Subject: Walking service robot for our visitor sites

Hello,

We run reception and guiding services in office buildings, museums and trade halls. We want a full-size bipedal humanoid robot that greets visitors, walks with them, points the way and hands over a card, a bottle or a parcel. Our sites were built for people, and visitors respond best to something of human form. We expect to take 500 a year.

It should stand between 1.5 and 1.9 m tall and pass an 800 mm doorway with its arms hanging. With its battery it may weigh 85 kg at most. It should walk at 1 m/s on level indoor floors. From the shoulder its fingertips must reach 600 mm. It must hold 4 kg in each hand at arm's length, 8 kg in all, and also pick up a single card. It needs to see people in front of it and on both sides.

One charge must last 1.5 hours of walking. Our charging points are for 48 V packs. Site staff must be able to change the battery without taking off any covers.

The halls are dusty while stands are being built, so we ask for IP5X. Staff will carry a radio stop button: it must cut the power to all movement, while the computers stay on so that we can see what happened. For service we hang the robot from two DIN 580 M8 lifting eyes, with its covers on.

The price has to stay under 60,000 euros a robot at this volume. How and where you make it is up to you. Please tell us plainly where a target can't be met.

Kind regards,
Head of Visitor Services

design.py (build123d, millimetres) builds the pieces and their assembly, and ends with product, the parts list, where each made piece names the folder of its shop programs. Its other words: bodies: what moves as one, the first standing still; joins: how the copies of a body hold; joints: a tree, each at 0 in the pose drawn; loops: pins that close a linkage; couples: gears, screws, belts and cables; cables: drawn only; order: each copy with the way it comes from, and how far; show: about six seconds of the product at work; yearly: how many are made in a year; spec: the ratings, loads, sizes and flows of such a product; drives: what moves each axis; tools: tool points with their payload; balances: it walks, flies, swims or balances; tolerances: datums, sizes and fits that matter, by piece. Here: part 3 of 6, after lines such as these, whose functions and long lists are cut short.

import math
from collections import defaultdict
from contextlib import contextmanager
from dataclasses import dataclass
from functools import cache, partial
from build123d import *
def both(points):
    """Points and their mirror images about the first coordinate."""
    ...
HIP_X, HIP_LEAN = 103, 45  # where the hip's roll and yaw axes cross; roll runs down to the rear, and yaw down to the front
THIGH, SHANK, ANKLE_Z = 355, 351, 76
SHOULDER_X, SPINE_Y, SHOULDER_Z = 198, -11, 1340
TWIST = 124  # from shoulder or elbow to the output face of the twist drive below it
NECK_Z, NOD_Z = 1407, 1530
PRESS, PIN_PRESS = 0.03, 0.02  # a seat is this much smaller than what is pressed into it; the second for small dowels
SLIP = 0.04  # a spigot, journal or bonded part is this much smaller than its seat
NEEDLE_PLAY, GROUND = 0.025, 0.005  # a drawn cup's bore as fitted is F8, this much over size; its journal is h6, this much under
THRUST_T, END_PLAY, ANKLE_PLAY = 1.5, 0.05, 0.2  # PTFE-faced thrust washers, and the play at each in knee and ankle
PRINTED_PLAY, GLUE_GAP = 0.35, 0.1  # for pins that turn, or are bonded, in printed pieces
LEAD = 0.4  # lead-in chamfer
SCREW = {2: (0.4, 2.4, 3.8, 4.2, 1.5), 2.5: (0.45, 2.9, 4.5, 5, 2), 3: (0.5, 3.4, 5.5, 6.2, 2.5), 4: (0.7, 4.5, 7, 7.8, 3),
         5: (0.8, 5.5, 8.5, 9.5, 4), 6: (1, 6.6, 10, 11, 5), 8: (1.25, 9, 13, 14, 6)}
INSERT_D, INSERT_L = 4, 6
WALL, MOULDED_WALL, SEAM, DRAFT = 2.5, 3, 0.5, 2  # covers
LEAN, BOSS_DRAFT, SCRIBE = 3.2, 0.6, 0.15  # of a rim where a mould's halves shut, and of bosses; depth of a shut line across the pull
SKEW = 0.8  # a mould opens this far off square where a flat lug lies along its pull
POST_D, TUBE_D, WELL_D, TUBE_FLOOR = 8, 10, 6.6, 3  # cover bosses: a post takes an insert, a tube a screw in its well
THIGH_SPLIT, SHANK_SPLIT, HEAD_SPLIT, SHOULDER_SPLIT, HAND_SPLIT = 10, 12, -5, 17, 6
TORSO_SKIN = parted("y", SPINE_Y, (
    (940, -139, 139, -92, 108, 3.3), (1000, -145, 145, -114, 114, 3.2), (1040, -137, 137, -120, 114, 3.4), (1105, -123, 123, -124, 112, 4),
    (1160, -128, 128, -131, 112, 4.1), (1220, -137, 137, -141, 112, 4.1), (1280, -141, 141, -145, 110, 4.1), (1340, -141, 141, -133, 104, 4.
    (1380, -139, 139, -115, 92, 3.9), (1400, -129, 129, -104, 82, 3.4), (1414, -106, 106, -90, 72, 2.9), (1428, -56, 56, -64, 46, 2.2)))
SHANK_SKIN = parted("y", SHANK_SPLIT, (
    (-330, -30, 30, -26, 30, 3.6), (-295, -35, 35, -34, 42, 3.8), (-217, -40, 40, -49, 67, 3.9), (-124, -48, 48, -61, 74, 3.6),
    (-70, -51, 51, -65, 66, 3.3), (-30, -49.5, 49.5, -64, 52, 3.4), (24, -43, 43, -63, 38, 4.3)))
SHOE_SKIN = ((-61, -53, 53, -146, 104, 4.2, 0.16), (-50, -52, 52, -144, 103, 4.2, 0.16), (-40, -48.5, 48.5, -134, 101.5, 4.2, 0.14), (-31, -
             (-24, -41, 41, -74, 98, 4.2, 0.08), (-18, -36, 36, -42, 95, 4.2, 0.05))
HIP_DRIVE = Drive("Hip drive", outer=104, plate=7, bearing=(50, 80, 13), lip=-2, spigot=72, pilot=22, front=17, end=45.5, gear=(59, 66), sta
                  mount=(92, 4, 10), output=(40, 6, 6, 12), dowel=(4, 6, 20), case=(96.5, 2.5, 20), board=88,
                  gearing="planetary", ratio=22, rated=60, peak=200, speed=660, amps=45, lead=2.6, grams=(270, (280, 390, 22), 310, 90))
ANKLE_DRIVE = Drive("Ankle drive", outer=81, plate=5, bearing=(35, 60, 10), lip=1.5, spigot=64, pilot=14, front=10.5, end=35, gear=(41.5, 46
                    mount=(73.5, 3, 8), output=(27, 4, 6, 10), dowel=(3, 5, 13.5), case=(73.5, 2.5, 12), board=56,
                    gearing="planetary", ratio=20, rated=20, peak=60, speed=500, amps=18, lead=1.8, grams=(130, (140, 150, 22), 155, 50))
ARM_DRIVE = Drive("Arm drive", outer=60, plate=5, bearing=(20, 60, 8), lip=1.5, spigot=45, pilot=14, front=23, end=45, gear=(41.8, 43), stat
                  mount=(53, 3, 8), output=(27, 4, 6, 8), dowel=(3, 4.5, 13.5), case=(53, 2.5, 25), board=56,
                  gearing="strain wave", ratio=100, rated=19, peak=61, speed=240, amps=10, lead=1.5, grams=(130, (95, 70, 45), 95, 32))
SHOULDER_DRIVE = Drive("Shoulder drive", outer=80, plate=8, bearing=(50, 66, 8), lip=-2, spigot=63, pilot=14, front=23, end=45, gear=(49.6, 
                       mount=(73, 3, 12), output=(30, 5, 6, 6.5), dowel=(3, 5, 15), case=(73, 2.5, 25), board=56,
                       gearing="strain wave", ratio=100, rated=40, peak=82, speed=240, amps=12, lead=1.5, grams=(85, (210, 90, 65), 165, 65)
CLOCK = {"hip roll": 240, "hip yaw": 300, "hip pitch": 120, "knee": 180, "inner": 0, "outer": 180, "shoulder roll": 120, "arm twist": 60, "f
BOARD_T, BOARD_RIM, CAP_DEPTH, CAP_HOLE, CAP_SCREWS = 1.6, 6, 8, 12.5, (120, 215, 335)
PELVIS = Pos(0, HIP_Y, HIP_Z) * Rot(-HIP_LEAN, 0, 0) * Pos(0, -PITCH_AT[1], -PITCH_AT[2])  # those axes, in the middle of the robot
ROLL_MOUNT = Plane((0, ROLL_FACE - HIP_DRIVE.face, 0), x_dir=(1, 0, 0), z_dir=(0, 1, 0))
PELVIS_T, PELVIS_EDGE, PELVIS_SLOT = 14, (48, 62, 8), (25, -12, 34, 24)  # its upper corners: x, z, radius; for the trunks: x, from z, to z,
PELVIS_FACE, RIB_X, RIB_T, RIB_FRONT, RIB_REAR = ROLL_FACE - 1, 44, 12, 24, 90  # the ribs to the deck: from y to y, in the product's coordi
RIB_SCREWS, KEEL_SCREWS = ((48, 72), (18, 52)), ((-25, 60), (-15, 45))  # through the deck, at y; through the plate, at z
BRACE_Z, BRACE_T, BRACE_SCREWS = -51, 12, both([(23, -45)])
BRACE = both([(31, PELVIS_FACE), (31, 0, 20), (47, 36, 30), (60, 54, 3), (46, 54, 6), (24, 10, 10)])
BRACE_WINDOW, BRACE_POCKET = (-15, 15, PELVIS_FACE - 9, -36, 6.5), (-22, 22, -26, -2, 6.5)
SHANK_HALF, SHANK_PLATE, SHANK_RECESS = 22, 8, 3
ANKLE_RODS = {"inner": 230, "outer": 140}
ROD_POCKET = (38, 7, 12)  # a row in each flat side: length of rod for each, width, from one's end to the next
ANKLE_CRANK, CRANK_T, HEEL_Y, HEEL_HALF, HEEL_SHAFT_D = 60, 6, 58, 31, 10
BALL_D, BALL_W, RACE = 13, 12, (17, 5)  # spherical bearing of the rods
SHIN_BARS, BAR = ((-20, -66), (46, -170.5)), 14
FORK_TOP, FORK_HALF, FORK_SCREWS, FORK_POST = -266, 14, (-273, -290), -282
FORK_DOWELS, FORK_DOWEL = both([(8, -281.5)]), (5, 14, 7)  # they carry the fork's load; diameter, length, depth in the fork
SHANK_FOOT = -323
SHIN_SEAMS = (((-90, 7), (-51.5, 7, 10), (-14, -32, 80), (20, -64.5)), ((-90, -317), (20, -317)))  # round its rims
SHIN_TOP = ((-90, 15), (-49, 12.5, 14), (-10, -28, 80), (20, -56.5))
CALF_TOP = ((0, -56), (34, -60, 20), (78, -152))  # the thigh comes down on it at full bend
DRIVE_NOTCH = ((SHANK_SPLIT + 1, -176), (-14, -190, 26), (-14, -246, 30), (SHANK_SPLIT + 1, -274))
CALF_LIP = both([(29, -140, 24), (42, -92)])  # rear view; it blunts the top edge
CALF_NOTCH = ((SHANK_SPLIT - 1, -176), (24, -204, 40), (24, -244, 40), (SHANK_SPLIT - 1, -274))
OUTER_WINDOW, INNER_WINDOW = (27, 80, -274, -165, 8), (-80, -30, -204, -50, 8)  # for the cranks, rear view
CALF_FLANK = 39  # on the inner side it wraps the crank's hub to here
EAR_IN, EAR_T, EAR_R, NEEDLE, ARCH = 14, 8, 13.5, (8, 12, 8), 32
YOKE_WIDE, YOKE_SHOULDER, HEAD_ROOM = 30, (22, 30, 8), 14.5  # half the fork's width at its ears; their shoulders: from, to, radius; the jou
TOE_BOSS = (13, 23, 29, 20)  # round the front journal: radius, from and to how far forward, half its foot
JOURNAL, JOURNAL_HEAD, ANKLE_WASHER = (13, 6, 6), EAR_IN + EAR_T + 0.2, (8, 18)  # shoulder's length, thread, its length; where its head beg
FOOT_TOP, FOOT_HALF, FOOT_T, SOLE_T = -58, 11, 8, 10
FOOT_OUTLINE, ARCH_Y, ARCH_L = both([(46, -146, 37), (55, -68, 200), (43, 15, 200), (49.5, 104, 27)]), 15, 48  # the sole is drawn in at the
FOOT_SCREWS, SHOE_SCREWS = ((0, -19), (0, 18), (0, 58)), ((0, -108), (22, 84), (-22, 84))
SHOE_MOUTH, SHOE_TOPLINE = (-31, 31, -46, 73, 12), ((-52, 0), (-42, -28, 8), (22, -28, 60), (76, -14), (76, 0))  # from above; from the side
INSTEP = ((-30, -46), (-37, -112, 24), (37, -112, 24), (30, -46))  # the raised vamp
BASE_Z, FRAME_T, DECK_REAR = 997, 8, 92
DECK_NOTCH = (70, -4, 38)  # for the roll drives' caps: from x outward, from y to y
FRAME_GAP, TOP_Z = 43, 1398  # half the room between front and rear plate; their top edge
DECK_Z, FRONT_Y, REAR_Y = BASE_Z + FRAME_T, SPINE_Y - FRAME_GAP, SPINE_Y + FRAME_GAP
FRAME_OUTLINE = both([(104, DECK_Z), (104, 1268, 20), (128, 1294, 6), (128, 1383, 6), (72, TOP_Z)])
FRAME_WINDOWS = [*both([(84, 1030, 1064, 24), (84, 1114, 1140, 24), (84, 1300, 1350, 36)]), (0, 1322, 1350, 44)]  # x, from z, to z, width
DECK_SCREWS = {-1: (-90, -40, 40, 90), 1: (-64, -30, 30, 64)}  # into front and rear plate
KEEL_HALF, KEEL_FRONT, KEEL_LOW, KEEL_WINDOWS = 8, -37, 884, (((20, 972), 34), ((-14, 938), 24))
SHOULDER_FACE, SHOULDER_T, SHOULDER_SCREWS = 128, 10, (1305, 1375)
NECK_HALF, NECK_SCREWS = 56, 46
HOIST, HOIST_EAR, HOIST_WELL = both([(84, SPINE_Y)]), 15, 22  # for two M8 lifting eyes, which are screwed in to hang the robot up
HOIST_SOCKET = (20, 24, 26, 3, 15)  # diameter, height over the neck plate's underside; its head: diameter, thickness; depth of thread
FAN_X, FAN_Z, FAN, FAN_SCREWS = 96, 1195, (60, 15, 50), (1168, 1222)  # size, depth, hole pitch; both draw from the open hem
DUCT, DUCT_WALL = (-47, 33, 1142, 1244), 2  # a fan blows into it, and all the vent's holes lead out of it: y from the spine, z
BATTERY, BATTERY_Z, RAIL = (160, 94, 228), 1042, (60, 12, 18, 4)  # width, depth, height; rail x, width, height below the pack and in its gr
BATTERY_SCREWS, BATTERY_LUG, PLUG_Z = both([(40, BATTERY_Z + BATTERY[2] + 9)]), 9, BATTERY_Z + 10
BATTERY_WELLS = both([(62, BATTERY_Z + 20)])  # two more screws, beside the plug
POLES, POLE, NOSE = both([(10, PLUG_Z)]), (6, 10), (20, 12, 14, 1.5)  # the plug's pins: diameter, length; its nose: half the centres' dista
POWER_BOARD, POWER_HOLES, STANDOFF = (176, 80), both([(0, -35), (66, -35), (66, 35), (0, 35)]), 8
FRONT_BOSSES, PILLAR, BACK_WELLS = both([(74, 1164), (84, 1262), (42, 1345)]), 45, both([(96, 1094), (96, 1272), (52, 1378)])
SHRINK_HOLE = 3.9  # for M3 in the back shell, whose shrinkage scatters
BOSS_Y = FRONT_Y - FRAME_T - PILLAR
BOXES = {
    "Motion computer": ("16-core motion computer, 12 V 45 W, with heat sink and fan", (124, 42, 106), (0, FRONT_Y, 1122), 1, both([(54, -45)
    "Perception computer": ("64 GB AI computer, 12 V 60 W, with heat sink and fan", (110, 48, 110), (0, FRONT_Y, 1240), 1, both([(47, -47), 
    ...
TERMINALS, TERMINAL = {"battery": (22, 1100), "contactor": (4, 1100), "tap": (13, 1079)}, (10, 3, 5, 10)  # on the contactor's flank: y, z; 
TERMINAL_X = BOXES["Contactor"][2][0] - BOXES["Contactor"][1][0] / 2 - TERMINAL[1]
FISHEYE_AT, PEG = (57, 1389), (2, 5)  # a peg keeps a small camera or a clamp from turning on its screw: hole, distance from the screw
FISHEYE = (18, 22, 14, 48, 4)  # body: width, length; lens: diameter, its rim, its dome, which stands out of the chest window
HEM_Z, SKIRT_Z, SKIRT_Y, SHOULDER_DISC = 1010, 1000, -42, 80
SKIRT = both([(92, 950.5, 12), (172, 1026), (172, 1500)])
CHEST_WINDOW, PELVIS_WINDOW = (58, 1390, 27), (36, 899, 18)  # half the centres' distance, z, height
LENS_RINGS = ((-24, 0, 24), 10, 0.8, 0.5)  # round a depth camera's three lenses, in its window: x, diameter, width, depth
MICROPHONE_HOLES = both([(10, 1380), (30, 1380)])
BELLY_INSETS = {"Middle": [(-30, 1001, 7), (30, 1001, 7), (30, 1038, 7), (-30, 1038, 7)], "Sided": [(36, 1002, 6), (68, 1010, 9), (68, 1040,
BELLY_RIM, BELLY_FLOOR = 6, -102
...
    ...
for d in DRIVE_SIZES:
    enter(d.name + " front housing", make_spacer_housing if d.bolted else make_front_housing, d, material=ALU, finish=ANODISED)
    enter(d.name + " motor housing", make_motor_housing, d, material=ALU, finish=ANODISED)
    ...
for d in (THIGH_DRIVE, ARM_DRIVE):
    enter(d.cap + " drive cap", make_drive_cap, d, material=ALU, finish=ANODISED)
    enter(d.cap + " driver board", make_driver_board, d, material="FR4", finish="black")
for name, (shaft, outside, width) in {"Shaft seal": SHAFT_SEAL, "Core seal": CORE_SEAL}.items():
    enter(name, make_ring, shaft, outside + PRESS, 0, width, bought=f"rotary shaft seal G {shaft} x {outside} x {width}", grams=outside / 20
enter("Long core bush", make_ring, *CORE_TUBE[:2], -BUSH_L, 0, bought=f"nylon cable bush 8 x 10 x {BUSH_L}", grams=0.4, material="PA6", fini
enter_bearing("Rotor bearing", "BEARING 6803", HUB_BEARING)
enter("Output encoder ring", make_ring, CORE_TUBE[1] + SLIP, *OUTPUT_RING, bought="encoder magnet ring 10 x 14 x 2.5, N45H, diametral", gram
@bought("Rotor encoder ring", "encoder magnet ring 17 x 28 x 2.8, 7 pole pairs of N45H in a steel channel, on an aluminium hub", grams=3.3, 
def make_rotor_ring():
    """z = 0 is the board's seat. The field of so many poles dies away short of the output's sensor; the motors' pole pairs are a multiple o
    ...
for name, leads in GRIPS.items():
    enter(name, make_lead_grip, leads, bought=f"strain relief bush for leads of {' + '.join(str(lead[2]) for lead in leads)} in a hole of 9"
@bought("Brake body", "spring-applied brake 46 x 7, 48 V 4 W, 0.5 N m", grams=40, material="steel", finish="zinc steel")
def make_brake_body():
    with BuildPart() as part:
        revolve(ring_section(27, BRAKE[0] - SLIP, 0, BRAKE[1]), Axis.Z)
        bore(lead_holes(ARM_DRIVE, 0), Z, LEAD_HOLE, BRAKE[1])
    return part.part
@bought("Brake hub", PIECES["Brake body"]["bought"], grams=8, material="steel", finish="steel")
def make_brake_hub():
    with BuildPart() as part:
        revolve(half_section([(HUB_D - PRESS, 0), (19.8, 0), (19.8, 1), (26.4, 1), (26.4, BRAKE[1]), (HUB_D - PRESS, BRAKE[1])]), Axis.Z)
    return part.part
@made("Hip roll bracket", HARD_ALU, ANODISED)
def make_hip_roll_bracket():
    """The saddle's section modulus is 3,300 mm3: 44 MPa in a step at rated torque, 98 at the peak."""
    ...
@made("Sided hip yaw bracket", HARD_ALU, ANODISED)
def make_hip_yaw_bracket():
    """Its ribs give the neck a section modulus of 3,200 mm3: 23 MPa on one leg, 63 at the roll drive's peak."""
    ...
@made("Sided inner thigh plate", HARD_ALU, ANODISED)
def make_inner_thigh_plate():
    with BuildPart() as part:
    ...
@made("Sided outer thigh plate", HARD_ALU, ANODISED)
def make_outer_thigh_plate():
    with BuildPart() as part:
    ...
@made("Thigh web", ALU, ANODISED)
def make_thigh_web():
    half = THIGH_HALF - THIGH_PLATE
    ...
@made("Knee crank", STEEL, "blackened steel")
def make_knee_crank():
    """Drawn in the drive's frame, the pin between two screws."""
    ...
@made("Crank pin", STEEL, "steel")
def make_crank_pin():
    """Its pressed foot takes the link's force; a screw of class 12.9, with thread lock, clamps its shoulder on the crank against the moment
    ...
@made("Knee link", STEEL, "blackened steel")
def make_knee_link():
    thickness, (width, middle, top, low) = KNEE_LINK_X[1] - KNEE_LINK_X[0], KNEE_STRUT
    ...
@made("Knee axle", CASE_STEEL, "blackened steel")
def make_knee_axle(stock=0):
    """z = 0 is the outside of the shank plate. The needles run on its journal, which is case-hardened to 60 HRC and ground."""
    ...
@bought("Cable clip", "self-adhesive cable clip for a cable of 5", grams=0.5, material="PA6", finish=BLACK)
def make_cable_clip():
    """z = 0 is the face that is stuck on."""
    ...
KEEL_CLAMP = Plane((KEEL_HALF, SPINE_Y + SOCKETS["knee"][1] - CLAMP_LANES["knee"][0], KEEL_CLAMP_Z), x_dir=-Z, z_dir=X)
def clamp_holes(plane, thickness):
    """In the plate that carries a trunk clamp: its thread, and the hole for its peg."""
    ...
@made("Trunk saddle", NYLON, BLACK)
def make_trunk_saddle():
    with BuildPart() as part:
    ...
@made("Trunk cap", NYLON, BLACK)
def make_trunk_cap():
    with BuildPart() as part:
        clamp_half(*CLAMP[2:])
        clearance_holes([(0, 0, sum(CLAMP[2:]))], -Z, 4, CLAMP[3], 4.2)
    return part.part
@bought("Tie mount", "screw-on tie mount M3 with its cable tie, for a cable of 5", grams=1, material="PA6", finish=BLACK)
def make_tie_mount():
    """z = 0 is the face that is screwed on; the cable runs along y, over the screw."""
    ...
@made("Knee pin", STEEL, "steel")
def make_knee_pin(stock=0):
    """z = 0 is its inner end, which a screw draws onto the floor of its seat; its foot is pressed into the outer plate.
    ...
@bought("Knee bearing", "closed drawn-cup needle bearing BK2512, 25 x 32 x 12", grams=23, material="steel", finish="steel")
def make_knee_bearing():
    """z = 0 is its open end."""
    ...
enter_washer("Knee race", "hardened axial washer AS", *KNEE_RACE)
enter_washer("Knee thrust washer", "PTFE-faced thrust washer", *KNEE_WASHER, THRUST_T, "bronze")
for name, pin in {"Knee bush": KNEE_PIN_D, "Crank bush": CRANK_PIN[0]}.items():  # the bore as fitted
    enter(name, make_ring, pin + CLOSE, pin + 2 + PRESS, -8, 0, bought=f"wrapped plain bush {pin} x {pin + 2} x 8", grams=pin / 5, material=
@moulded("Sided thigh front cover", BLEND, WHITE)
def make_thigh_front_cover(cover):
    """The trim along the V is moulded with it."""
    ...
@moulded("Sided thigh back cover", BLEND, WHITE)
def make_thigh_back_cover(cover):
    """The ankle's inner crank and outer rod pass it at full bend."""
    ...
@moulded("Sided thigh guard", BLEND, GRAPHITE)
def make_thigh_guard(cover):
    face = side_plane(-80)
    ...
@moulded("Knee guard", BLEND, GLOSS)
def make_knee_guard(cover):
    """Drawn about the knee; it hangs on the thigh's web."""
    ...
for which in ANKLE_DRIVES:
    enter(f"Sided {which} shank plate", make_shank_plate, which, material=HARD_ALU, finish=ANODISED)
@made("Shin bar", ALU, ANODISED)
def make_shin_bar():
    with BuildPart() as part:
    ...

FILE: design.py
@made("Ankle fork", HARD_ALU, ANODISED)
def make_ankle_fork():
    """Drawn about the cross. Below the shank's plates it widens into two round ears."""
    top, (low, high, r) = FORK_TOP + SHANK, YOKE_SHOULDER
    with BuildPart() as part:
        pad(belt(side_plane(-YOKE_WIDE), [(0, 0, EAR_R), (FORK_HALF, ARCH, 0), (FORK_HALF, top, 0), (-FORK_HALF, top, 0), (-FORK_HALF, ARCH, 0)]), X, 2 * YOKE_WIDE)
        front = both([(YOKE_WIDE, -20), (YOKE_WIDE, low, r), (SHANK_HALF, high, r), (SHANK_HALF, top)])
        pad(outline(front_plane(-FORK_HALF), front), Y, 2 * FORK_HALF, Mode.INTERSECT)
        pocket(outline(front_plane(-FORK_HALF), both([(EAR_IN, -20), (EAR_IN, ARCH, 12.5)])), Y, 2 * FORK_HALF)
        for s in (1, -1):
            bore([(s * YOKE_WIDE, 0, 0)], -X * s, HEAD_ROOM, YOKE_WIDE - SHANK_HALF)
            seat((s * SHANK_HALF, 0, 0), -X * s, NEEDLE[1] - PRESS, SHANK_HALF)
            tapped_holes([(s * SHANK_HALF, 0, z + SHANK) for z in FORK_SCREWS], -X * s, 4, 10)
            dowel_holes([(s * SHANK_HALF, y, z + SHANK) for y, z in FORK_DOWELS], -X * s, FORK_DOWEL[0] - PIN_PRESS, FORK_DOWEL[2])
        clearance_holes([(0, -FORK_HALF, FORK_POST + SHANK)], Y, 3, 2 * FORK_HALF)
    return part.part


CROSS_HALF = EAR_IN - THRUST_T - ANKLE_PLAY


@made("Ankle cross", STEEL, "blackened steel")
def make_ankle_cross():
    """Each journal's shoulder stands in a bore of H7, which takes its load: 1.45 kN at the peak. Its faces bear 5 MPa on the thrust washers."""
    floor = JOURNAL_HEAD - JOURNAL[0]
    with BuildPart() as part:
        pad(outline(top_plane(-7), both([(7, -CROSS_HALF), (CROSS_HALF, -7), (CROSS_HALF, 7), (7, CROSS_HALF)])), Z, 14)
        for way in (X, -X, Y, -Y):
            seat(way * CROSS_HALF, -way, NEEDLE[0] + GROUND, CROSS_HALF - floor)
        for way in (X, Y):
            tapped_holes([way * floor], -way, JOURNAL[1], 2 * floor, through=True)
    return part.part

@bought("Ankle journal", "shoulder screw, hardened to 60 HRC and ground: shoulder 8 h6 x {}, thread M{} x {}".format(*JOURNAL), grams=11, material="steel", finish="steel",
        threads=threads([(0, 0, -JOURNAL[0])], -Z, *JOURNAL[1:], male=True))
def make_ankle_journal():
    (shoulder, m, thread), d = JOURNAL, NEEDLE[0] - GROUND
    with BuildPart() as part:
        revolve(half_section([(0, -shoulder - thread), (m, -shoulder - thread, 0.6), (m, -shoulder), (d, -shoulder), (d, 0), (13, 0), (13, 5.5, 0.6), (0, 5.5)]), Axis.Z)
        with BuildSketch(top_plane(5.5)):
            RegularPolygon(2, 6, major_radius=False)
        extrude(amount=-3.3, mode=Mode.SUBTRACT)
    return part.part


enter("Needle bearing", make_ring, NEEDLE[0] + NEEDLE_PLAY, NEEDLE[1], -NEEDLE[2], 0, bought="drawn-cup needle bearing HK0808", grams=3, material="steel", finish="steel")
enter_washer("Ankle thrust washer", "PTFE-faced thrust washer", *ANKLE_WASHER, THRUST_T, "bronze")


@made("Ankle crank", STEEL, "#77787a zinc steel")
def make_ankle_crank():
    """Drawn in the drive's frame."""
    d = ANKLE_DRIVE
    with BuildPart() as part:
        pad(belt(top_plane(d.face), [(0, 0, 19.5), (ANKLE_CRANK, 0, 9)]), Z, CRANK_T)
        output_seat(d, Plane.XY, CRANK_T, sunk=True, twin=Y)
        tapped_holes([(ANKLE_CRANK, 0, d.face)], Z, 5, CRANK_T, through=True)
    return part.part


def make_ankle_rod(length):
    with BuildPart() as part:
        pad(belt(side_plane(-3), [(0, 0, 11), (-16.5, -21, -10), (-16.5, 21 - length, -10), (0, -length, 11), (16.5, 21 - length, -10), (16.5, -21, -10)]), X, 6)
        for z in (0, -length):
            seat((3, 0, z), -X, RACE[0] - PRESS, 6)
        count = round(length / ROD_POCKET[0])
        pitch = (length - 44 + ROD_POCKET[2]) / count
        for s in (1, -1):
            for top in (-22 - k * pitch for k in range(count)):
                pocket(slot(side_plane(3 * s), (0, top), (0, top - pitch + ROD_POCKET[2]), ROD_POCKET[1]), -X * s, 1.5)
    return part.part


for which, length in ANKLE_RODS.items():
    enter(f"{which.capitalize()} ankle rod", make_ankle_rod, length, material=STEEL, finish="#505154 steel")


def make_ball(d, width, screw):
    """The inner ring of a high-angle spherical bearing, along z."""
    with BuildPart() as part:
        Sphere(d / 2)
        Cylinder(0.7 * screw, width)
        add(rods([(0, 0, -width / 2)], Z, 2 * d, width), mode=Mode.INTERSECT)
        bore([(0, 0, -d)], Z, screw + 0.1, 2 * d)
    return part.part


ROD_END = {"bought": "high-angle spherical plain bearing 5 x 17 x 12", "material": "steel", "finish": "steel", "grams": 5}
enter("Rod ball", make_ball, BALL_D, BALL_W, 5, **ROD_END)


def make_rod_race():
    with BuildPart() as part:
        Cylinder(RACE[0] / 2, RACE[1])
        Sphere(BALL_D / 2 + SLIP, mode=Mode.SUBTRACT)
    return part.part


enter("Rod race", make_rod_race, **ROD_END)


def bar_posts():
    return both([(7, SHIN_BARS[0][0] - BAR / 2, SHIN_BARS[0][1])])


def shank_half(pull):
    return leaning(front_plane(SHANK_SPLIT + pull.Y * SEAM / 2), oblong(-90, 90, SHANK_FOOT + 2, 40), pull, 0, 130)


@moulded("Shin cover", BLEND, WHITE)
def make_shin_cover(cover):
    with BuildPart() as part:
        cover.shell(SHANK_SKIN, -Y, shank_half(-Y) - side_prism(DRIVE_NOTCH) - side_prism([*SHIN_TOP, (20, 80), (-140, 80), (-140, 18)]))
        for seam in SHIN_SEAMS:
            cover.groove(prism(band(Plane.YZ, seam), X, 100))
        cover.posts([*bar_posts(), (0, -FORK_HALF, FORK_POST)])
    return part.part


CALF_TUBES = [(0, SHIN_BARS[1][0] + BAR / 2, SHIN_BARS[1][1]), (0, FORK_HALF, FORK_POST)]


@moulded("Sided calf cover", BLEND, WHITE)
def make_calf_cover(cover):
    """It wraps round the calf; each crank comes out through a window, and the lower drive's cap through a notch."""
    extent = shank_half(Y) - side_prism(CALF_NOTCH, -150, 0)
    with BuildPart() as part:
        cover.shell(SHANK_SKIN, Y, extent - leaning(front_plane(50), oblong(*OUTER_WINDOW), Y, 50, 50, -LEAN))
        cover.opening(side_prism([*CALF_TOP, (160, -158), (160, 80), (0, 80)]))
        cover.opening(leaning(front_plane(70), CALF_LIP, Y, 25, 20))
        cover.opening(leaning(front_plane(CALF_FLANK), oblong(*INNER_WINDOW), Y, 0, 90))
        cover.tubes(CALF_TUBES)
    return part.part


# ---------------------------------------------------------------- foot
@made("Foot bracket", HARD_ALU, ANODISED)
def make_foot_bracket():
    half, ear, (r, near, far, foot) = FOOT_HALF, EAR_IN + EAR_T, TOE_BOSS
    with BuildPart() as part:
        pad(outline(side_plane(-half), [(-near, FOOT_TOP), (HEEL_Y + 9, FOOT_TOP), (HEEL_Y + 9, 9, 8.5), (HEEL_Y - 9, 9, 8.5), (HEEL_Y - 9, -40, 6), (ear, -40, 6), (ear, r),
                                        (EAR_IN, r), (EAR_IN, -21, 5), (-EAR_IN, -21, 5), (-EAR_IN, r), (-near, r)]), X, 2 * half)
        pocket(rectangle(front_plane(-near), -20, 20, 0, 20) - disc(front_plane(-near), 2 * r), Y, near + ear)
        pad(belt(front_plane(-near), [(0, 0, r), (-foot, -24, 0), (-foot, FOOT_TOP, 0), (foot, FOOT_TOP, 0), (foot, -24, 0)]), -Y, far - near)
        bore([(0, -far, 0)], Y, HEAD_ROOM, far - ear)
        seat((0, -ear, 0), Y, NEEDLE[1] - PRESS, 2 * ear)
        seat((half, HEEL_Y, 0), -X, HEEL_SHAFT_D, 2 * half)
        bore([(0, HEEL_Y + 9, 0)], -Y, 7.5, 18)  # the key reaches the rear journal through here
        tapped_holes(on(top_plane(FOOT_TOP), FOOT_SCREWS), Z, 5, 11)
    return part.part


@made("Heel shaft", STEEL, "blackened steel")
def make_heel_shaft():
    end = [(HEEL_SHAFT_D - 0.6, HEEL_HALF, LEAD), (HEEL_SHAFT_D - 0.6, FOOT_HALF + 1), (HEEL_SHAFT_D + PRESS, FOOT_HALF)]
    with BuildPart() as part:
        revolve(half_section([(0, -HEEL_HALF), *[(d, -z, *c) for d, z, *c in end], *end[::-1], (0, HEEL_HALF)]), Axis.Z)
        for s in (1, -1):
            tapped_holes([(0, 0, s * HEEL_HALF)], -Z * s, 5, 10)
    return part.part


@made("Foot plate", ALU, ANODISED)
def make_foot_plate():
    under = top_plane(FOOT_TOP - FOOT_T)
    with BuildPart() as part:
        pad(outline(under, FOOT_OUTLINE), Z, FOOT_T)
        clearance_holes(on(under, FOOT_SCREWS), Z, 5, FOOT_T, 5.2)
        clearance_holes(on(under, SHOE_SCREWS), Z, 3, FOOT_T, 5)
    return part.part


@made("Sole", "rubber NR", "black rubber")
def make_sole():
    with BuildPart() as part:
        pad(outline(top_plane(-ANKLE_Z), FOOT_OUTLINE), Z, SOLE_T)
        bore(on(top_plane(-ANKLE_Z), FOOT_SCREWS + SHOE_SCREWS), Z, SCREW[5][3], SOLE_T)  # the screws come out through it
    return part.part


@moulded("Shoe", BLEND, WHITE)
def make_shoe(cover):
    with BuildPart() as part:
        cover.shell(SHOE_SKIN, Z, Solid.extrude(rectangle(top_plane(FOOT_TOP), -120, 120, -220, 200), Z * 120))
        cover.opening(leaning(top_plane(-24), oblong(*SHOE_MOUTH), Z, 10, 60))
        cover.opening(side_prism(SHOE_TOPLINE))
        cover.groove(prism(band(top_plane(-30), INSTEP, 1.2), Z, 24), 0.6)
        cover.groove(prism(band(Plane.YZ, [(90, -31), (30, -33, 20), (14, -52)]), X, 100))
        cover.posts(on(top_plane(FOOT_TOP), SHOE_SCREWS))
    return part.part


# ---------------------------------------------------------------- torso frame
def roll_mount(s):
    return shifted(ROLL_MOUNT, s * HIP_X, 0, 0)


def pelvis_screws(y, ribs=(-RIB_X, RIB_X), keel=(0,)):
    """Through the pelvis plate into ribs and keel, in the plate's coordinates."""
    return [(x, y, z) for x in ribs for z in RIB_SCREWS[1]] + [(x, y, z) for x in keel for z in KEEL_SCREWS[1]]


def on_pelvis(points):
    return on(Plane(PELVIS), points)


def slope(y):
    """The height of the pelvis plate's upper face."""
    at, = on_pelvis([(0, PELVIS_FACE - PELVIS_T, 0)])
    return at.Z + (y - at.Y) / math.tan(math.radians(HIP_LEAN))


def deck_screws(z, ribs=(-RIB_X, RIB_X), keel=(0,)):
    """Down into ribs and keel."""
    return [(x, y, z) for x in ribs for y in RIB_SCREWS[0]] + [(x, y, z) for x in keel for y in KEEL_SCREWS[0]]


def foot_screws(z):
    """Up into the front and rear plates."""
    return [(x, SPINE_Y + s * (FRAME_GAP + FRAME_T / 2), z) for s, row in DECK_SCREWS.items() for x in row]


@made("Pelvis plate", HARD_ALU, ANODISED)
def make_pelvis_plate():
    face, (x, low, top, width) = front_plane(PELVIS_FACE), PELVIS_SLOT
    with BuildPart() as part:
        pad(belt(face, both([(HIP_X, 0, HIP_DRIVE.outer / 2 + 4), PELVIS_EDGE])), -Y, PELVIS_T)
        for s in (1, -1):
            drive_seat(HIP_DRIVE, roll_mount(s), PELVIS_T - HIP_DRIVE.plate, clock=s * CLOCK["hip roll"])
            pocket(slot(face, (s * x, low), (s * x, top), width), -Y, PELVIS_T)
        clearance_holes(pelvis_screws(PELVIS_FACE), -Y, 5, PELVIS_T, 5.2)
        clearance_holes(on(front_plane(PELVIS_FACE - PELVIS_T), BRACE_SCREWS), Y, 5, PELVIS_T, 5.2)
    return part.part


@made("Pelvis brace", ALU, ANODISED)
def make_pelvis_brace():
    """The legs' trunks lie on it, and follow its arms out to the thighs."""
    under = top_plane(BRACE_Z)
    with BuildPart() as part:
        pad(outline(under, BRACE), Z, BRACE_T)
        pocket(rectangle(under, *BRACE_WINDOW), Z, BRACE_T)
        pocket(rectangle(under, *BRACE_POCKET), Z, BRACE_T / 2)
        tapped_holes(on(front_plane(PELVIS_FACE), BRACE_SCREWS), Y, 5, 11)
    return part.part


@made("Pelvis rib", HARD_ALU, ANODISED)
def make_pelvis_rib():
    with BuildPart() as part:
        pad(outline(side_plane(-RIB_T / 2), [(RIB_FRONT, BASE_Z), (RIB_FRONT, slope(RIB_FRONT)), (RIB_REAR, slope(RIB_REAR)), (RIB_REAR, BASE_Z)]), X, RIB_T)
        tapped_holes(deck_screws(BASE_Z, [0], []), -Z, 5, 11)
        tapped_holes(on_pelvis(pelvis_screws(PELVIS_FACE - PELVIS_T, [0], [])), -Plane(PELVIS).y_dir, 5, 11)
    return part.part


@made("Keel", ALU, ANODISED)
def make_keel():
    face, heel = side_plane(-KEEL_HALF), (KEEL_LOW - slope(0)) * math.tan(math.radians(HIP_LEAN))
    with BuildPart() as part:
        pad(outline(face, [(KEEL_FRONT, BASE_Z), (KEEL_FRONT, KEEL_LOW), (heel, KEEL_LOW), (RIB_REAR, slope(RIB_REAR)), (RIB_REAR, BASE_Z)]), X, 2 * KEEL_HALF)
        for middle, d in KEEL_WINDOWS:
            bore(on(face, [middle]), X, d, 2 * KEEL_HALF)
        clamp_holes(KEEL_CLAMP, 2 * KEEL_HALF)
        tapped_holes(deck_screws(BASE_Z, []), -Z, 5, 11)
        tapped_holes(on_pelvis(pelvis_screws(PELVIS_FACE - PELVIS_T, [])), -Plane(PELVIS).y_dir, 5, 11)
        tapped_holes([(0, KEEL_FRONT, PELVIS_WINDOW[1] + 18)], Y, 3, 8)
        tapped_holes(on(top_plane(KEEL_LOW), PELVIS_TAB), Z, 3, 8)
    return part.part


def standoffs(z):
    return [(x, SPINE_Y + y, z) for x, y in POWER_HOLES]


@made("Deck plate", ALU, ANODISED)
def make_deck_plate():
    under = top_plane(BASE_Z)
    with BuildPart() as part:
        pad(outline(under, both([(106, FRONT_Y - FRAME_T - 4, 8), (106, 56, 14), (58, DECK_REAR, 12)])), Z, FRAME_T)
        clearance_holes(deck_screws(DECK_Z), -Z, 5, FRAME_T, 5.2)
        clearance_holes(foot_screws(BASE_Z), Z, 4, FRAME_T, 4.2)
        tapped_holes(standoffs(BASE_Z), Z, 3, FRAME_T, through=True)
        for s in (1, -1):
            pocket(rectangle(under, s * 14, s * 60, SPINE_Y - 29, SPINE_Y + 29, 7), Z, FRAME_T)  # the legs' plugs and fuses
            pocket(rectangle(under, s * DECK_NOTCH[0], s * 130, *DECK_NOTCH[1:], 7), Z, FRAME_T)
    return part.part


def box_screws(name):
    _, _, (x, y, z), way, screws, _ = BOXES[name]
    return [(x + u, y - way * FRAME_T, z + v) for u, v in screws]


def cross_screws(y):
    """Into the shoulder and fan plates."""
    return [*both([(SHOULDER_FACE - SHOULDER_T / 2, y, z) for z in SHOULDER_SCREWS]), *both([(FAN_X + FRAME_T / 2, y, z) for z in FAN_SCREWS])]


def neck_screws(z):
    return [(x, SPINE_Y + s * (FRAME_GAP + FRAME_T / 2), z) for x in (-NECK_SCREWS, NECK_SCREWS) for s in (1, -1)]


def frame_plate(s):
    """What the front (s = -1) and rear plate share."""
    outside = SPINE_Y + s * (FRAME_GAP + FRAME_T)
    pad(outline(front_plane(outside), FRAME_OUTLINE), -Y * s, FRAME_T)
    for x, low, top, width in FRAME_WINDOWS:
        pocket(slot(front_plane(outside), (x, low), (x, top), width), -Y * s, FRAME_T)
    clearance_holes(cross_screws(outside), -Y * s, 4, FRAME_T)
    tapped_holes([p for p in foot_screws(DECK_Z) if (p[1] - SPINE_Y) * s > 0], Z, 4, 10)
    tapped_holes([p for p in neck_screws(TOP_Z) if (p[1] - SPINE_Y) * s > 0], -Z, 4, 10)
    for name, box in BOXES.items():
        if (box[2][1] - SPINE_Y) * s > 0:
            clearance_holes(box_screws(name), Y * box[3], 3, FRAME_T, 3.2)


@made("Front plate", ALU, ANODISED)
def make_front_plate():
    face = front_plane(FRONT_Y)
    with BuildPart() as part:
        frame_plate(-1)
        for z in (1122, 1240):  # air for the computers
            pocket(rectangle(face, -38, 38, z - 40, z + 40, 12), -Y, FRAME_T)
        clearance_holes(on(face, [*FRONT_BOSSES, *both([FISHEYE_AT])]), -Y, 3, FRAME_T)
        bore(on(shifted(face, 0, 0, -PEG[1]), both([FISHEYE_AT])), -Y, PEG[0], FRAME_T)
    return part.part


def rail_screws(y):
    return both([(RAIL[0], y, BATTERY_Z - RAIL[2] / 2 + dz) for dz in (-4.5, 4.5)])


@made("Rear plate", ALU, ANODISED)
def make_rear_plate():
    face = front_plane(REAR_Y)
    with BuildPart() as part:
        frame_plate(1)
        for low, top in ((1120, 1210), (1224, 1290)):
            pocket(rectangle(face, -30, 30, low, top, 12), Y, FRAME_T)
        pocket(slot(face, (-30, 1045), (30, 1045), 30), Y, FRAME_T)  # the battery's plug
        bore(on(face, FRONT_BOSSES), Y, 11, FRAME_T)  # for the driver
        tapped_holes(on(face, BACK_WELLS), Y, 3, FRAME_T, through=True)
        tapped_holes(on(face, BATTERY_SCREWS + BATTERY_WELLS), Y, 5, FRAME_T, through=True)
        clearance_holes(rail_screws(REAR_Y), Y, 4, FRAME_T)
    return part.part


SHOULDER_MOUNT = Plane((SHOULDER_FACE - SHOULDER_DRIVE.plate, SPINE_Y, SHOULDER_Z), x_dir=(0, 1, 0), z_dir=(1, 0, 0))
NECK_MOUNT = Plane((0, SPINE_Y, NECK_Z - ARM_DRIVE.face), x_dir=(1, 0, 0), z_dir=(0, 0, 1))


@made("Shoulder plate", HARD_ALU, ANODISED)
def make_shoulder_plate():
    """Drawn about the spine, for either side."""
    with BuildPart() as part:
        pad(rectangle(side_plane(SHOULDER_FACE), -FRAME_GAP, FRAME_GAP, SHOULDER_Z - 44, SHOULDER_Z + 44, 3), -X, SHOULDER_T)
        drive_seat(SHOULDER_DRIVE, shifted(SHOULDER_MOUNT, 0, -SPINE_Y, 0), SHOULDER_T - SHOULDER_DRIVE.plate)
        for s in (1, -1):
            tapped_holes([(SHOULDER_FACE - SHOULDER_T / 2, s * FRAME_GAP, z) for z in SHOULDER_SCREWS], -Y * s, 4, 10)
    return part.part


def fan_screws(x):
    return [(x, u * FAN[2] / 2, FAN_Z + v * FAN[2] / 2) for u, v in ((1, 1), (1, -1), (-1, -1), (-1, 1))]


@made("Fan plate", ALU, ANODISED)
def make_fan_plate():
    with BuildPart() as part:
        pad(rectangle(side_plane(FAN_X), -FRAME_GAP, FRAME_GAP, FAN_Z - 34, FAN_Z + 34), X, FRAME_T)
        bore([(FAN_X, 0, FAN_Z)], X, FAN[0] - 3, FRAME_T)
        tapped_holes(fan_screws(FAN_X), X, 3, FRAME_T, through=True)
        for s in (1, -1):
            tapped_holes([(FAN_X + FRAME_T / 2, s * FRAME_GAP, z) for z in FAN_SCREWS], -Y * s, 4, 10)
    return part.part


@bought("Fan", "fan 60 x 60 x 15, 55 Pa, 12 V 3 W", grams=35, material="PBT-GF30", finish=BLACK)
def make_fan():
    face = side_plane(FAN_X)
    with BuildPart() as part:
        pad(rectangle(face, -FAN[0] / 2, FAN[0] / 2, FAN_Z - FAN[0] / 2, FAN_Z + FAN[0] / 2, 4), -X, FAN[1])
        bore(on(face, [(0, FAN_Z)]), -X, FAN[0] - 3, FAN[1])
        pad(disc(face, 26, (0, FAN_Z)), -X, FAN[1] - 1)
        for a in (45, 135):
            pad(slot(face, polar(29, a, (0, FAN_Z)), polar(-29, a, (0, FAN_Z)), 3), -X, 3)
        clearance_holes(fan_screws(FAN_X), -X, 3, FAN[1])
    return part.part


def duct_screws(x):
    return [Vector(p) + Y * SPINE_Y for p in fan_screws(x)]


@made("Sided fan duct", NYLON, BLACK)
def make_fan_duct():
    """Its rim follows the shells. The two vents pass 9 litres a second, which the computers warm by 10 K."""
    face, (front, rear, low, top) = side_plane(FAN_X + FRAME_T), DUCT
    with BuildPart() as part:
        pad(rectangle(face, SPINE_Y + front, SPINE_Y + rear, low, top, 8), X, 50)
        add(skin(TORSO_SKIN, MOULDED_WALL + SEAM), mode=Mode.INTERSECT)
        pocket(rectangle(face.offset(DUCT_WALL), SPINE_Y + front + DUCT_WALL, SPINE_Y + rear - DUCT_WALL, low + DUCT_WALL, top - DUCT_WALL, 8 - DUCT_WALL), X, 50)
        bore(on(face, [(SPINE_Y, FAN_Z)]), X, FAN[0] - 3, DUCT_WALL)
        clearance_holes(duct_screws(face.origin.X)[1::2], X, 3, DUCT_WALL)
    return part.part


@made("Neck plate", ALU, ANODISED)
def make_neck_plate():
    """Twice the robot's weight on the lifting eyes is 45 MPa in its ears."""
    face, half = top_plane(TOP_Z), FRAME_GAP + FRAME_T
    side = [(NECK_HALF - 3, SPINE_Y - half + 3, 3), (NECK_HALF + 9, SPINE_Y - 32, -9), (*HOIST[0], HOIST_EAR), (NECK_HALF + 9, SPINE_Y + 32, -9), (NECK_HALF - 3, SPINE_Y + half - 3, 3)]
    with BuildPart() as part:
        pad(belt(face, [*side, *[(-x, 2 * SPINE_Y - y, r) for x, y, r in side]]), Z, FRAME_T)
        drive_seat(ARM_DRIVE, NECK_MOUNT, FRAME_T - ARM_DRIVE.plate, clock=CLOCK["neck yaw"])
        clearance_holes(neck_screws(TOP_Z + FRAME_T), -Z, 4, FRAME_T)
        for x, y, z in neck_screws(TOP_Z + FRAME_T):  # the heads lie in notches
            pocket(slot(top_plane(z), (x, y), (x, y + math.copysign(FRAME_T, y - SPINE_Y)), 8.6), -Z, 4.2)
        for point in on(face, HOIST):
            seat(point, Z, HOIST_SOCKET[0], FRAME_T)
    return part.part


@made("Hoist socket", STEEL, "blackened steel")
def make_hoist_socket():
    """The robot hangs on its head, under the neck plate. Its top is level with the shells, and seats a DIN 580 M8 eye (collar 20, ring 36, shank 13), which turns clear of them."""
    d, height, head, thickness, depth = HOIST_SOCKET
    with BuildPart() as part:
        revolve(half_section([(0, -thickness), (head, -thickness, LEAD), (head, 0), (d + 2 * PRESS, 0), (d + 2 * PRESS, FRAME_T), (d - 0.2, FRAME_T + 1), (d - 0.2, height, LEAD), (0, height)]), Axis.Z)
        tapped_holes([(0, 0, height)], -Z, 8, depth)
    return part.part


@made("Battery rail", ALU, ANODISED)
def make_battery_rail():
    back, low, top = REAR_Y + FRAME_T, BATTERY_Z - RAIL[2], BATTERY_Z + RAIL[3]
    with BuildPart() as part:
        pad(outline(side_plane(-RAIL[1] / 2), [(back, low), (back + 20, low, 10), (back + 58, BATTERY_Z - 6), (back + 58, top - 3), (back + 50, top), (back, top)]), X, RAIL[1])
        tapped_holes([(0, back, z) for x, _, z in rail_screws(0) if x > 0], Y, 4, 10)
    return part.part


def plug_outline(y, grow=0):
    return slot(front_plane(y), (-NOSE[0], PLUG_Z), (NOSE[0], PLUG_Z), NOSE[1] + 2 * grow)


@bought("Battery", "lithium-ion battery 48 V 14.4 Ah 100 A peak, in its own case, with fuse, protection board, thermistor, on/off button, charging socket and plug", grams=4500, material="PC-ABS V0", finish=BLACK)
def make_battery():
    (width, depth, height), front = BATTERY, REAR_Y + FRAME_T
    with BuildPart() as part:
        pad(outline(top_plane(BATTERY_Z), both([(width / 2, front, 3), (width / 2, front + depth, 18)])), Z, height)
        pad(rectangle(front_plane(front), -50, 50, BATTERY_Z + height - 6, BATTERY_Z + height + 17, 5), Y, BATTERY_LUG)
        clearance_holes(on(front_plane(front), BATTERY_SCREWS), Y, 5, BATTERY_LUG)
        pocket(rectangle(front_plane(front + depth), -45, 45, BATTERY_Z + height - 52, BATTERY_Z + height - 24, 10), -Y, 22)  # grip
        clearance_holes(on(front_plane(front + depth), BATTERY_WELLS), -Y, 5, depth, depth - BATTERY_LUG)
        for s in (1, -1):  # grooves with funnels: the rails bring the plug to within 0.3 of its socket
            half = RAIL[1] / 2 + 0.3
            pocket(outline(shifted(top_plane(BATTERY_Z), s * RAIL[0], front, 0), both([(half + 3, 0), (half, 12), (half, 60)])), Z, RAIL[3])
        pad(plug_outline(front), -Y, FRAME_T + NOSE[2] - NOSE[3])
        extrude(plug_outline(REAR_Y - NOSE[2] + NOSE[3]), amount=NOSE[3], dir=-Y, taper=45)
        add(turned_about([(0, 0), (POLE[0], 0), (POLE[0], POLE[1], 1), (0, POLE[1])], on(front_plane(REAR_Y - NOSE[2]), POLES), -Y))
        bore([(45, front + depth, BATTERY_Z + height - 75)], -Y, 16, 10)  # charging socket
        pocket(disc(front_plane(front + depth), 20, (0, BATTERY_Z + height - 75)) - disc(front_plane(front + depth), 16, (0, BATTERY_Z + height - 75)), -Y, 2)  # button
    return part.part


def terminals():
    return on(side_plane(TERMINAL_X), TERMINALS.values())


def make_box(name):
    """A bought unit with tapped holes in the face that is screwed on."""
    _, (width, depth, height), (x, y, z), way, screws, _ = BOXES[name]
    with BuildPart() as part:
        pad(rectangle(front_plane(y), x - width / 2, x + width / 2, z - height / 2, z + height / 2, 4), Y * way, depth)
        bore([(x + u, y, z + v) for u, v in screws], Y * way, 3, 7)
        if "socket" in name:
            pocket(plug_outline(y, 0.5), -Y, NOSE[2] + 0.5)
            extrude(plug_outline(y, 1.5), amount=1, dir=-Y, taper=45, mode=Mode.SUBTRACT)
            bore(on(front_plane(y), POLES), -Y, POLE[0], NOSE[2] + POLE[1] + 1)
        if name == "Contactor":
            add(rods(terminals(), X, *TERMINAL[:2]))
            bore(terminals(), X, *TERMINAL[2:])
        if "computer" in name:
            for k in range(-6, 7):  # fins
                pocket(rectangle(front_plane(y + way * depth), x - width, x + width, z + 7.5 * k - 2.5, z + 7.5 * k + 2.5), -Y * way, 16)
    return part.part


for name, (article, _, (x, y, z), way, screws, grams) in BOXES.items():
    enter(name, make_box, name, bought=article, grams=grams, material="PBT-GF30" if "socket" in name else ALU, finish="aluminium" if grams > 400 else GRAPHITE, threads=threads([(x + u, y, z + v) for u, v in screws], Y * way, 3, 7))

PIECES["Contactor"]["threads"] += threads(terminals(), X, *TERMINAL[2:])


@bought("Fisheye camera", "fisheye camera module, 190 degrees, 5 V 1 W", grams=20, material=ALU, finish="#3a3b40 plastic", threads=threads([(0, 0, 0)], Z, 3, 7))
def make_fisheye_camera():
    """Its dome stands clear of window and shell, so that it sees level to 95 degrees on its side."""
    width, length, lens, rim, dome = FISHEYE
    with BuildPart() as part:
        pad(rectangle(Plane.XY, -width / 2, width / 2, -width / 2, width / 2, 2), Z, length)
        with BuildSketch(Plane.XZ):
            with BuildLine():
                Polyline((0, rim + dome), (0, length), (lens / 2, length), (lens / 2, rim), (lens / 2 - 1, rim))
                TangentArc((0, rim + dome), (lens / 2 - 1, rim), tangent=(1, 0))
            make_face()
        revolve(axis=Axis.Z)
        bore([(0, 0, 0)], Z, 3, 7)
        add(rods([(0, -PEG[1], 0)], -Z, PEG[0] - GLUE_GAP, 2))
    return part.part


@bought("Pelvis camera", "depth camera 90 x 25 x 25 with its lug, USB 5 V 3 W", grams=78, material=ALU, finish=GRAPHITE)
def make_pelvis_camera():
    z = PELVIS_WINDOW[1]
    with BuildPart() as part:
        pad(rectangle(front_plane(KEEL_FRONT), -45, 45, z - 12.5, z + 12.5, 4), -Y, 25)
        pad(rectangle(front_plane(KEEL_FRONT), -7, 7, z, z + 23, 3), -Y, 3)
        clearance_holes([(0, KEEL_FRONT, z + 18)], -Y, 3, 3)
    return part.part


@made("Power board", "FR4", "green")
def make_power_board():
    with BuildPart() as part:
        pad(rectangle(Plane.XY, -POWER_BOARD[0] / 2, POWER_BOARD[0] / 2, -POWER_BOARD[1] / 2, POWER_BOARD[1] / 2, 3), Z, BOARD_T)
        bore(on(Plane.XY, POWER_HOLES), Z, 3.2, BOARD_T)
    return part.part


enter("Spacer", make_ring, 3.2, 6, 0, STANDOFF, bought="nylon spacer 3.2 x 6 x 8", grams=0.2, material="PA6", finish="white plastic")


# ---------------------------------------------------------------- torso covers
def window_outline(window, grow=0):
    half, z, height = window
    return slot(front_plane(-40), (-half, z), (half, z), height + 2 * grow)


def window_corners(window, grow=0):
    half, z, height = window
    return oblong(-half - height / 2 - grow, half + height / 2 + grow, z - height / 2 - grow, z + height / 2 + grow, height / 2 - 1.5)


def lens_rings(window):
    places, d, width, _ = LENS_RINGS
    return turned_about([(d, 0), (d + 2 * width, 0), (d + 2 * width, 70), (d, 70)], [(x, -60, window[1]) for x in places], -Y)


def inset_outline(corners, y, grow):
    middle = [sum(c[i] for c in corners) / 4 for i in (0, 1)]
    return outline(front_plane(y), [(u + grow * math.copysign(1, u - middle[0]), v + grow * math.copysign(1, v - middle[1]), max(r + grow, 3)) for u, v, r in corners])


def collar_openings():
    add(rods([(-200, SPINE_Y, SHOULDER_Z)], X, SHOULDER_DISC + 4, 400))
    add(rods([(0, SPINE_Y, NECK_Z)], Z, COLLAR_D + 2, 60))
    add(rods(on(top_plane(NECK_Z), HOIST), Z, HOIST_WELL, 60))


def window_room(grow=0):
    return drafted(window_outline(CHEST_WINDOW, grow).moved(Pos(0, -35, 0)), -Y, 70)


def inset_room(corners, grow=0):
    return drafted(inset_outline(corners, BELLY_FLOOR, grow), -Y, 30)


def vent_holes():
    rows = int((VENT_Z[1] - VENT_Z[0]) / VENT_PITCH) + 1
    return [(VENT_Y - VENT_PITCH * (k + (1 - row % 2) / 2), VENT_Z[0] + row * VENT_PITCH) for row in range(rows) for k in range(VENT_COLUMNS + row % 2)]


def vent_border(grow):
    return rectangle(Plane.YZ, VENT_Y - VENT_COLUMNS * VENT_PITCH - grow, VENT_Y + grow, VENT_Z[0] - grow, VENT_Z[1] + grow, 6 + grow)


def turned_about(corners, points, way):
    """A turned shape at each of some points."""
    return [Solid.revolve(half_section(corners), 360, Axis.Z).moved(Plane(p, z_dir=way).location) for p in points]


@cache
def front_form():
    """The front shell's outside, as its mould gives it."""
    with BuildPart() as part:
        add(skin(TORSO_SKIN))
        groove(TORSO_SKIN, Solid.extrude(band(front_plane(SPINE_Y - 12), [(-122, 1428), (-72, 1372, 30), (72, 1372, 30), (122, 1428)]), -Y * 150))
        groove(TORSO_SKIN, Solid.extrude(band(front_plane(SKIRT_Y - 12), [(-146, 1018), (-87, 961, 25), (87, 961, 25), (146, 1018)]), -Y * 150))
        groove(TORSO_SKIN, prism(band(Plane.YZ, ARMHOLE_SEAM), X, 160))
        groove(TORSO_SKIN, prism(vent_border(6.5) - vent_border(5.5), X, 160))
        groove(TORSO_SKIN, Compound(rods(on(side_plane(-160), vent_holes()), X, 4.6, 320)), MOULDED_WALL + 0.5)
    return part.part


@cache
def front_hollow():
    """Its inside, round the bosses, and its openings."""
    boss = [(INSERT_D, 0), (8, 0), (10, 50), (2, 50), (3.6, INSERT_L + 1), (INSERT_D, INSERT_L + 1)]
    with BuildPart() as part:
        add(skin(TORSO_SKIN, MOULDED_WALL))
        add(turned_about(boss, on(front_plane(BOSS_Y), FRONT_BOSSES), -Y), mode=Mode.SUBTRACT)
        collar_openings()
        add(window_room(0.05))
        for corners in (BELLY_INSETS["Middle"], BELLY_INSETS["Sided"], [(-u, v, r) for u, v, r in BELLY_INSETS["Sided"]]):
            add(inset_room(corners, 0.05))
    return part.part


@cache
def front_extent():
    """All in front of its rim."""
    with BuildPart() as part:
        add(leaning(front_plane(-90), SKIRT, -Y, 90 + SPINE_Y - SEAM / 2, 100))
        pocket(outline(side_plane(-200), [(SPINE_Y, HEM_Z), (SKIRT_Y, SKIRT_Z), (SKIRT_Y - 2, 930), (SPINE_Y, 930)]), X, 400)
    return part.part


def moulded_shell(form, hollow, extent):
    with BuildPart() as part:
        add(form)
        add(extent, mode=Mode.INTERSECT)
        add(hollow, mode=Mode.SUBTRACT)
    return part.part


@made("Torso front", BLEND, WHITE)
def make_torso_front():
    return moulded_shell(front_form(), front_hollow(), front_extent())


def well(d, start):
    return turned_about([(0, start), (d, start), (d + 3, 90), (0, 90)], on(front_plane(REAR_Y + FRAME_T), BACK_WELLS), Y)


@cache
def back_form():
    with BuildPart() as part:
        add(skin(TORSO_SKIN))
        add(well(SCREW[3][3] + 0.4, TUBE_FLOOR), mode=Mode.SUBTRACT)
    return part.part


@cache
def back_hollow():
    with BuildPart() as part:
        add(skin(TORSO_SKIN, MOULDED_WALL))
        add(well(TUBE_D + 0.6, 0), mode=Mode.SUBTRACT)
        add(rods(on(front_plane(REAR_Y), BACK_WELLS), Y, SHRINK_HOLE, 2 * FRAME_T))
        collar_openings()
        add(drafted(rectangle(front_plane(85), -BATTERY[0] / 2 - 2, BATTERY[0] / 2 + 2, BATTERY_Z - 2, BATTERY_Z + BATTERY[2] + 20, 4), Y, 32))
    return part.part


def back_extent():
    edge = SPINE_Y + SEAM / 2
    return prism(outline(Plane.YZ, [(edge, HEM_Z), (160, HEM_Z - 6), (160, 1500), (edge, 1500)]), X, 200)


@made("Torso back", BLEND, WHITE)
def make_torso_back():
    return moulded_shell(back_form(), back_hollow(), back_extent())


@bought("Pillar", f"hexagon standoff M3 x {PILLAR}, male and female", grams=4, material=ALU, finish="aluminium",
        threads=threads([(0, 0, 0)], -Z, 3, 9) + threads([(0, 0, -PILLAR)], -Z, 3, INSERT_L, male=True))
def make_pillar():
    with BuildPart() as part:
        with BuildSketch():
            RegularPolygon(3, 6, major_radius=False)
        extrude(amount=-PILLAR)
        add(rods([(0, 0, -PILLAR)], -Z, 3, INSERT_L))
        bore([(0, 0, 0)], -Z, 3, 9)
    return part.part


def make_belly_inset(cover, corners):
    """A sunk tray with a rim, which is cored from behind."""
    floor, middle = front_plane(BELLY_FLOOR), sum(c[0] for c in corners) / 4
    ring = lambda inset, lean: leaning(floor, [(u, v, max(r - inset, 2)) for u, v, r in grown(corners, -inset)], -Y, 1, 7 if inset < BELLY_RIM else 50, lean)
    with BuildPart() as part:
        cover.shell(TORSO_SKIN, -Y, Solid.extrude(rectangle(floor, middle - 70, middle + 70, 960, 1080), -Y * 60), room=ring(2, -1) - ring(4, 1))
        cover.opening(Solid.extrude(rectangle(front_plane(BELLY_FLOOR + 1), middle - 80, middle + 80, 950, 1090), -Y * 70) - inset_room(corners))
        tray = (ring(BELLY_RIM, 1) & half_room(-Y, 2.25 - BELLY_FLOOR).moved(Pos(0, 0, 1000))).solid()
        cover.recess(tray.fillet(1.2, tray.faces().sort_by(Axis.Y)[-1].edges()))
        for u in (-17, 17) if middle == 0 else (0,):  # sound holes
            cover.well(*rods([(middle + u, BELLY_FLOOR, 1020)], -Y, 3.5, 4))
    return part.part


for which, corners in BELLY_INSETS.items():
    moulded(f"{which} belly inset", BLEND, WHITE, corners)(make_belly_inset)


@moulded("Chest window", CLEAR, GLOSS)
def make_chest_window(cover):
    face, z = front_plane(-77), CHEST_WINDOW[1]
    with BuildPart() as part:
        cover.shell(TORSO_SKIN, -Y, Solid.extrude(rectangle(face, -130, 130, z - 60, z + 60), -Y * 100), MOULDED_WALL)
        cover.opening(Solid.extrude(rectangle(front_plane(-76), -140, 140, z - 70, z + 70), -Y * 110) - window_room())
        for lens in on(front_plane(-80), both([FISHEYE_AT])):
            cover.opening(cone(lens, -Y, FISHEYE[2] + 0.6, 60))
        for ring in lens_rings(CHEST_WINDOW):
            cover.groove(ring, LENS_RINGS[3])
        bore(on(front_plane(-80), MICROPHONE_HOLES), -Y, 1.5, 60)
    return part.part


def pelvis_body(inset):
    """A plate that leans forward, with chamfered wings; wings and floor have draft."""
    plan = lambda z, y, half, wing: outline(top_plane(z), both([(half - inset / 2, y + inset, 5), (wing - inset, y + 24 + inset / 2, 5), (wing - inset + 2, y + 80 + inset)]))
    body = Solid.make_loft([plan(PELVIS_LOW - 7, -67.5, 64, 81).outer_wire(), plan(PELVIS_TOP + 7, -96.5, 73, 90).outer_wire()], ruled=True)
    body = (body & side_prism([(-130, PELVIS_LOW + inset + 2), (30, PELVIS_LOW + inset - 2), (30, 1000), (-130, 1000)])).solid()
    return body.fillet(4 - inset, body.faces().sort_by(Axis.Z)[0].edges())


@moulded("Pelvis cover", BLEND, WHITE)
def make_pelvis_cover(cover):
    """A tab is screwed under the keel, and a rib takes a push to it."""
    (z, thickness), floor = PELVIS_STRUT, top_plane(KEEL_LOW)
    tab = leaning(front_plane(PELVIS_TAB[1][1]), oblong(-KEEL_HALF, KEEL_HALF, KEEL_LOW - 3, KEEL_LOW + 3), -Y, 5, 55, 2 * SKEW) & Solid.extrude(disc(floor, 300), -Z * 9)
    with BuildPart() as part:
        cover.shell(pelvis_body, Vector(0, *polar(1, 180 + SKEW)), side_prism(PELVIS_RIM))
        cover.opening(leaning(front_plane(-75), window_corners(PELVIS_WINDOW, 0.1), -Y, 12, 60))
        cover.boss(leaning(front_plane(KEEL_FRONT - 0.3), oblong(-KEEL_HALF, KEEL_HALF, z, z + thickness / 2), -Y, 0, 60, 2 * SKEW))
        cover.boss(tab - side_prism(oblong(-44, 0, KEEL_LOW - 9, KEEL_LOW + 9)))
        cover.rib(tab & side_prism(oblong(-46, 0, KEEL_LOW - 9, KEEL_LOW + 9)))
        clearance_holes(on(floor, PELVIS_TAB), -Z, 3, 4)
    return part.part


@moulded("Pelvis window", CLEAR, GLOSS)
def make_pelvis_window(cover):
    with BuildPart() as part:
        cover.shell(pelvis_body, -Y, leaning(front_plane(-75), window_corners(PELVIS_WINDOW), -Y, 12, 60))
        for ring in lens_rings(PELVIS_WINDOW):
            cover.groove(ring, LENS_RINGS[3])
    return part.part


# ---------------------------------------------------------------- arm
@made("Shoulder bracket", HARD_ALU, ANODISED)
def make_shoulder_bracket():
    """Drawn about the shoulder's centre."""
    d, start = SHOULDER_DRIVE, SHOULDER_FACE + 1 - SHOULDER_X
    root, r, flare = start + YOKE_T, YOKE_NECK[1], sum(YOKE_NECK)
    edge = [(-math.sqrt((YOKE_RING / 2 + r) ** 2 - flare ** 2) - 0.05, flare, -r), (root + r, flare, -r), (root - 0.01, flare, 0)]
    neck = [*edge, *[(x, -z, radius) for x, z, radius in reversed(edge)]]
    with BuildPart() as part:
        pad(disc(side_plane(start), SHOULDER_DISC), X, YOKE_T)
        pad(belt(front_plane(-CROSS_FACE - 1), [(0, 0, YOKE_RING / 2), *neck]), -Y, d.plate)
        drive_seat(d, ROLL_ARM_MOUNT, clock=CLOCK["shoulder roll"], twin=Z)
        output_seat(d, shifted(SHOULDER_MOUNT, -SHOULDER_X, -SPINE_Y, -SHOULDER_Z), YOKE_T, sunk=True, twin=Z)
    return part.part


@made("Upper arm bracket", HARD_ALU, ANODISED)
def make_upper_arm_bracket():
    """From the shoulder's roll output to the twist drive, which lies between two gussets. 4 kg at reach is 25 MPa in the backbone, and 3 mm at the hand."""
    d, low, (half, thickness), (inside, outside, top, rear) = ARM_DRIVE, 1 - TWIST, BACKBONE, CHEEK
    front, floor, (straight, r) = CROSS_FACE - ARM_PLATE, low + d.plate, CHEEK_WINDOW
    with BuildPart() as part:
        pad(belt(front_plane(CROSS_FACE), [(0, 0, half), (-half, low, 0), (half, low, 0)]), -Y, thickness)
        pad(rectangle(front_plane(CROSS_FACE), -outside, outside, low, top), -Y, ARM_PLATE)
        pad(belt(top_plane(low), [(0, 0, RING_D / 2), (-outside, rear, 0), (-outside, front, 0), (outside, front, 0), (outside, rear, 0)]), Z, d.plate)
        for s in (1, -1):
            pad(outline(side_plane(s * inside), [(CROSS_FACE, low), (rear, low), (rear, low + 18), (CROSS_FACE + 6, top), (CROSS_FACE, top)]), X * s, outside - inside)
            corner = [(s * x, z, *fillet) for x, z, *fillet in ((inside - r - 1, low), (inside - r - 1, floor), (inside, floor, r), (inside, floor + r + 1), (outside, floor + r + 1), (outside, low))]
            pad(outline(front_plane(CROSS_FACE), corner), Y, rear - CROSS_FACE)
        pocket(slot(side_plane(-outside), (-straight, floor + r), (straight, floor + r), 2 * r), X, 2 * outside)
        drive_seat(d, TWIST_MOUNT, lead=False, clock=CLOCK["arm twist"] + 180, twin=X)
        output_seat(SHOULDER_DRIVE, Plane(ABOUT * ROLL_ARM_MOUNT.location), thickness, sunk=True)
        clearance_holes(on(front_plane(CROSS_FACE), SHOULDER_WELLS), -Y, 3, thickness)
    return part.part


@made("Arm bracket", HARD_ALU, ANODISED)
def make_arm_bracket():
    """From the elbow's output to the forearm's twist drive; the elbow's torque bends it edgewise. 4 kg across it is 54 MPa at its foot."""
    d, low, outside = ARM_DRIVE, 1 - TWIST, CROSS_FACE - ARM_PLATE
    with BuildPart() as part:
        pad(belt(front_plane(CROSS_FACE), [(0, 0, 29), (-46, -78, -30), (-16, low, 0), (16, low, 0), (46, -78, -30)]), -Y, ARM_PLATE)
        pad(belt(top_plane(low), [(0, 0, RING_D / 2), (-19.2, CROSS_FACE, -3.2), (-16, outside, 0), (16, outside, 0), (19.2, CROSS_FACE, -3.2)]), Z, d.plate)
        drive_seat(d, TWIST_MOUNT, lead=False, clock=CLOCK["forearm twist"], twin=X)
        output_seat(d, front_plane(CROSS_FACE + d.face), ARM_PLATE, sunk=True, clocks=(180,))
        clearance_holes(on(front_plane(CROSS_FACE), ARM_WELLS), -Y, 3, ARM_PLATE)
    return part.part


HANGING = shifted(TWIST_MOUNT, 0, 0, TWIST)  # a twist drive, seen from the link below it


@made("Elbow bracket", HARD_ALU, ANODISED)
def make_elbow_bracket():
    d, face = ARM_DRIVE, side_plane(ELBOW_LEG[0])
    with BuildPart() as part:
        pad(belt(Plane.XY, [(0, 0, 21), (ELBOW_LEG[0], 21, 0), (ELBOW_LEG[0], -21, 0)]), -Z, ARM_PLATE)
        pad(belt(face, [(0, ELBOW_Z, RING_D / 2), (51, -84, -30), (21, -ARM_PLATE, 0), (-21, -ARM_PLATE, 0), (-51, -84, -30)]), X, ELBOW_LEG[1] - ELBOW_LEG[0])
        pocket(rectangle(side_plane(ELBOW_MOUNT.origin.X), -50, 50, ELBOW_Z - 50, ELBOW_Z + 36), X, 10)
        pocket(slot(face, (0, -52), (0, -80), 20), X, 10)
        drive_seat(d, ELBOW_MOUNT)
        output_seat(d, HANGING, ARM_PLATE, twin=Y)
        clearance_holes(on(face, UPPER_WELLS), X, 3, 10)
    return part.part
